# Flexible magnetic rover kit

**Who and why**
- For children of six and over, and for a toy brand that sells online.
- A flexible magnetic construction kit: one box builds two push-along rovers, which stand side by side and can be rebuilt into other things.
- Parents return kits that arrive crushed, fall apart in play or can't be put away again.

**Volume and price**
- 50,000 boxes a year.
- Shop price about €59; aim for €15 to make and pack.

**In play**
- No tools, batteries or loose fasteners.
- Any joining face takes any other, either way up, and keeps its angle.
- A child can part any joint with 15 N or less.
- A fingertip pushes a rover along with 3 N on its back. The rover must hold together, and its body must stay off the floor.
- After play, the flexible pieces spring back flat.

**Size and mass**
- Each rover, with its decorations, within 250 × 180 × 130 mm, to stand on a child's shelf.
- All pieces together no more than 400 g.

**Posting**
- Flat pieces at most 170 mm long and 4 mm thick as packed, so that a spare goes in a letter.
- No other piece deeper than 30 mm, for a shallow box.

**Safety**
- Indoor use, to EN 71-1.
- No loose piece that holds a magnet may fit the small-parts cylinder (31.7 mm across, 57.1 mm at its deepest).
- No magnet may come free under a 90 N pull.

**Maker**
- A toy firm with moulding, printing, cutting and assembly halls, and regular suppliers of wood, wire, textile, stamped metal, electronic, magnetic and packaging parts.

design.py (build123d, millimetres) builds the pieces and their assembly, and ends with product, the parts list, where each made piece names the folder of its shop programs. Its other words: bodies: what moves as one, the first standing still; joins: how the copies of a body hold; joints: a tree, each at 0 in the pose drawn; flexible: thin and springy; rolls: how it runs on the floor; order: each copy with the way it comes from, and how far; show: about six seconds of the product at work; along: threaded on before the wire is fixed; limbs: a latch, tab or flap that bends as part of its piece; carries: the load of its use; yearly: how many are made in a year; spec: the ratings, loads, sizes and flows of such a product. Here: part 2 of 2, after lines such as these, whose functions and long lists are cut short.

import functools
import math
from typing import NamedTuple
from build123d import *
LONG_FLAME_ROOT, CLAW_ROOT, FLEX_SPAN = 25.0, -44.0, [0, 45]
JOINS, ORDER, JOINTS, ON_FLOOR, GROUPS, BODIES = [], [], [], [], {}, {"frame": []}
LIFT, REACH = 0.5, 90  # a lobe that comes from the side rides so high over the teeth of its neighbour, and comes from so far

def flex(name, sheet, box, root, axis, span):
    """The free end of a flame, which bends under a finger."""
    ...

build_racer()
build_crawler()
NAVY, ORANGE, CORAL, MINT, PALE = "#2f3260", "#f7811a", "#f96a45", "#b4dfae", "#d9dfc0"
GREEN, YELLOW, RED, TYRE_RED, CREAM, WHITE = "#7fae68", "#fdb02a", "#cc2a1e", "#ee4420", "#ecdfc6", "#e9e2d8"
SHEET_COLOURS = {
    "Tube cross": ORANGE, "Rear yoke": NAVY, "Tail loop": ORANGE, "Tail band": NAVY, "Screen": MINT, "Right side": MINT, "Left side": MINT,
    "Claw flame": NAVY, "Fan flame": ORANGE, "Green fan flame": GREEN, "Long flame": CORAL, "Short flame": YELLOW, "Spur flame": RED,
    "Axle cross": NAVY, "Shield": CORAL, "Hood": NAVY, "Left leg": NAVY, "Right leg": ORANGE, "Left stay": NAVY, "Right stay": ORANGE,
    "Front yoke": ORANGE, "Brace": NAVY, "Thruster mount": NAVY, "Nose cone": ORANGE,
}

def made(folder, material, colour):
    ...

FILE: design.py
product = {
    "name": "Flexible magnetic rover kit",
    "yearly": 50000,
    "pieces": {
        # The sheets are synthetic paper, a mineral-filled PP with a colour on each face, and the pale pieces hold a glow pigment
        **{name: {**made(name.removeprefix("Green ").lower().replace(" ", "_"), "PP", colour), "flexible": True} for name, colour in SHEET_COLOURS.items()},
        "Connector half": made("connector_half", "ABS", WHITE),
        "Navy connector half": made("connector_half", "ABS", NAVY),
        "Navy cover": made("cover", "ABS", NAVY),
        "Pale cover": made("cover", "ABS", PALE),
        "Orange cover": made("cover", "ABS", TYRE_RED),
        "Navy hub": made("hub", "ABS", NAVY),
        "Pale hub": made("hub", "ABS", PALE),
        "Navy hub cap": made("hub_cap", "ABS", NAVY),
        "Pale hub cap": made("hub_cap", "ABS", PALE),
        "Rim": made("rim", "PP", CREAM),
        "Tyre": made("tyre", "TPE", TYRE_RED),
        "Wide tyre": made("wide_tyre", "TPE", WHITE),
        "Link ball": made("link_ball", "ABS", TYRE_RED),
        "Link shell": {**made("link_shell", "acetal (POM)", TYRE_RED), "flexible": True},  # only its leaf springs
        # The magnet's maker grinds it to these sizes, since both its ends lie bare: it is no stock shape
        "Magnet": {"bought": "stepped neodymium magnet 6.5 x 2.9, N45, two poles on each end", "material": "neodymium", "grams": 0.5, "finish": "nickel"},
    },
    "bodies": BODIES,
    # Every weld is ultrasonic, on a ridge or a shear joint
    "joins": JOINS,
    "joints": JOINTS,
    # No drives: the rovers are pushed and posed by hand
    "limbs": [
        flex("long flame flex", "Long flame", [[-45, LONG_FLAME_ROOT, -1], [15, 100, 1]], (0, LONG_FLAME_ROOT, 0), (1, 0, 0), FLEX_SPAN),
        flex("claw flame flex", "Claw flame", [[-75, -15, -1], [CLAW_ROOT, 20, 1]], (CLAW_ROOT, 0, 0), (0, 1, 0), FLEX_SPAN),
    ],
    "rolls": {"along": [1, 0, 0], "wheels": ON_FLOOR},
    "carries": [{"on": ["Shield-1"], "newtons": 3}],  # the fingertip that pushes the crawler, an estimate
    "order": ORDER,
    "show": [
        {"move": {"roll": 140, "thruster": 360}, "seconds": 1.8},
        {"move": {"fan swivel.slide": LIFT, "nose swivel.slide": LIFT}, "seconds": 0.1},
        {"move": {"fan swivel.turn": 30, "nose swivel.turn": 75}, "seconds": 1},
        {"move": {"long flame flex": 40, "claw flame flex": 40, "nose swivel.turn": -75}, "seconds": 1},
        {"move": {"long flame flex": 0, "claw flame flex": 0, "fan swivel.turn": 0, "nose swivel.turn": 0}, "seconds": 0.9},
        {"move": {"fan swivel.slide": 0, "nose swivel.slide": 0}, "seconds": 0.1},
        {"move": {"roll": 0, "thruster": 720}, "seconds": 1.6},
    ],
    "spec": {"grams": 330},  # an estimate for both: a built rover weighs 120 to 200
}
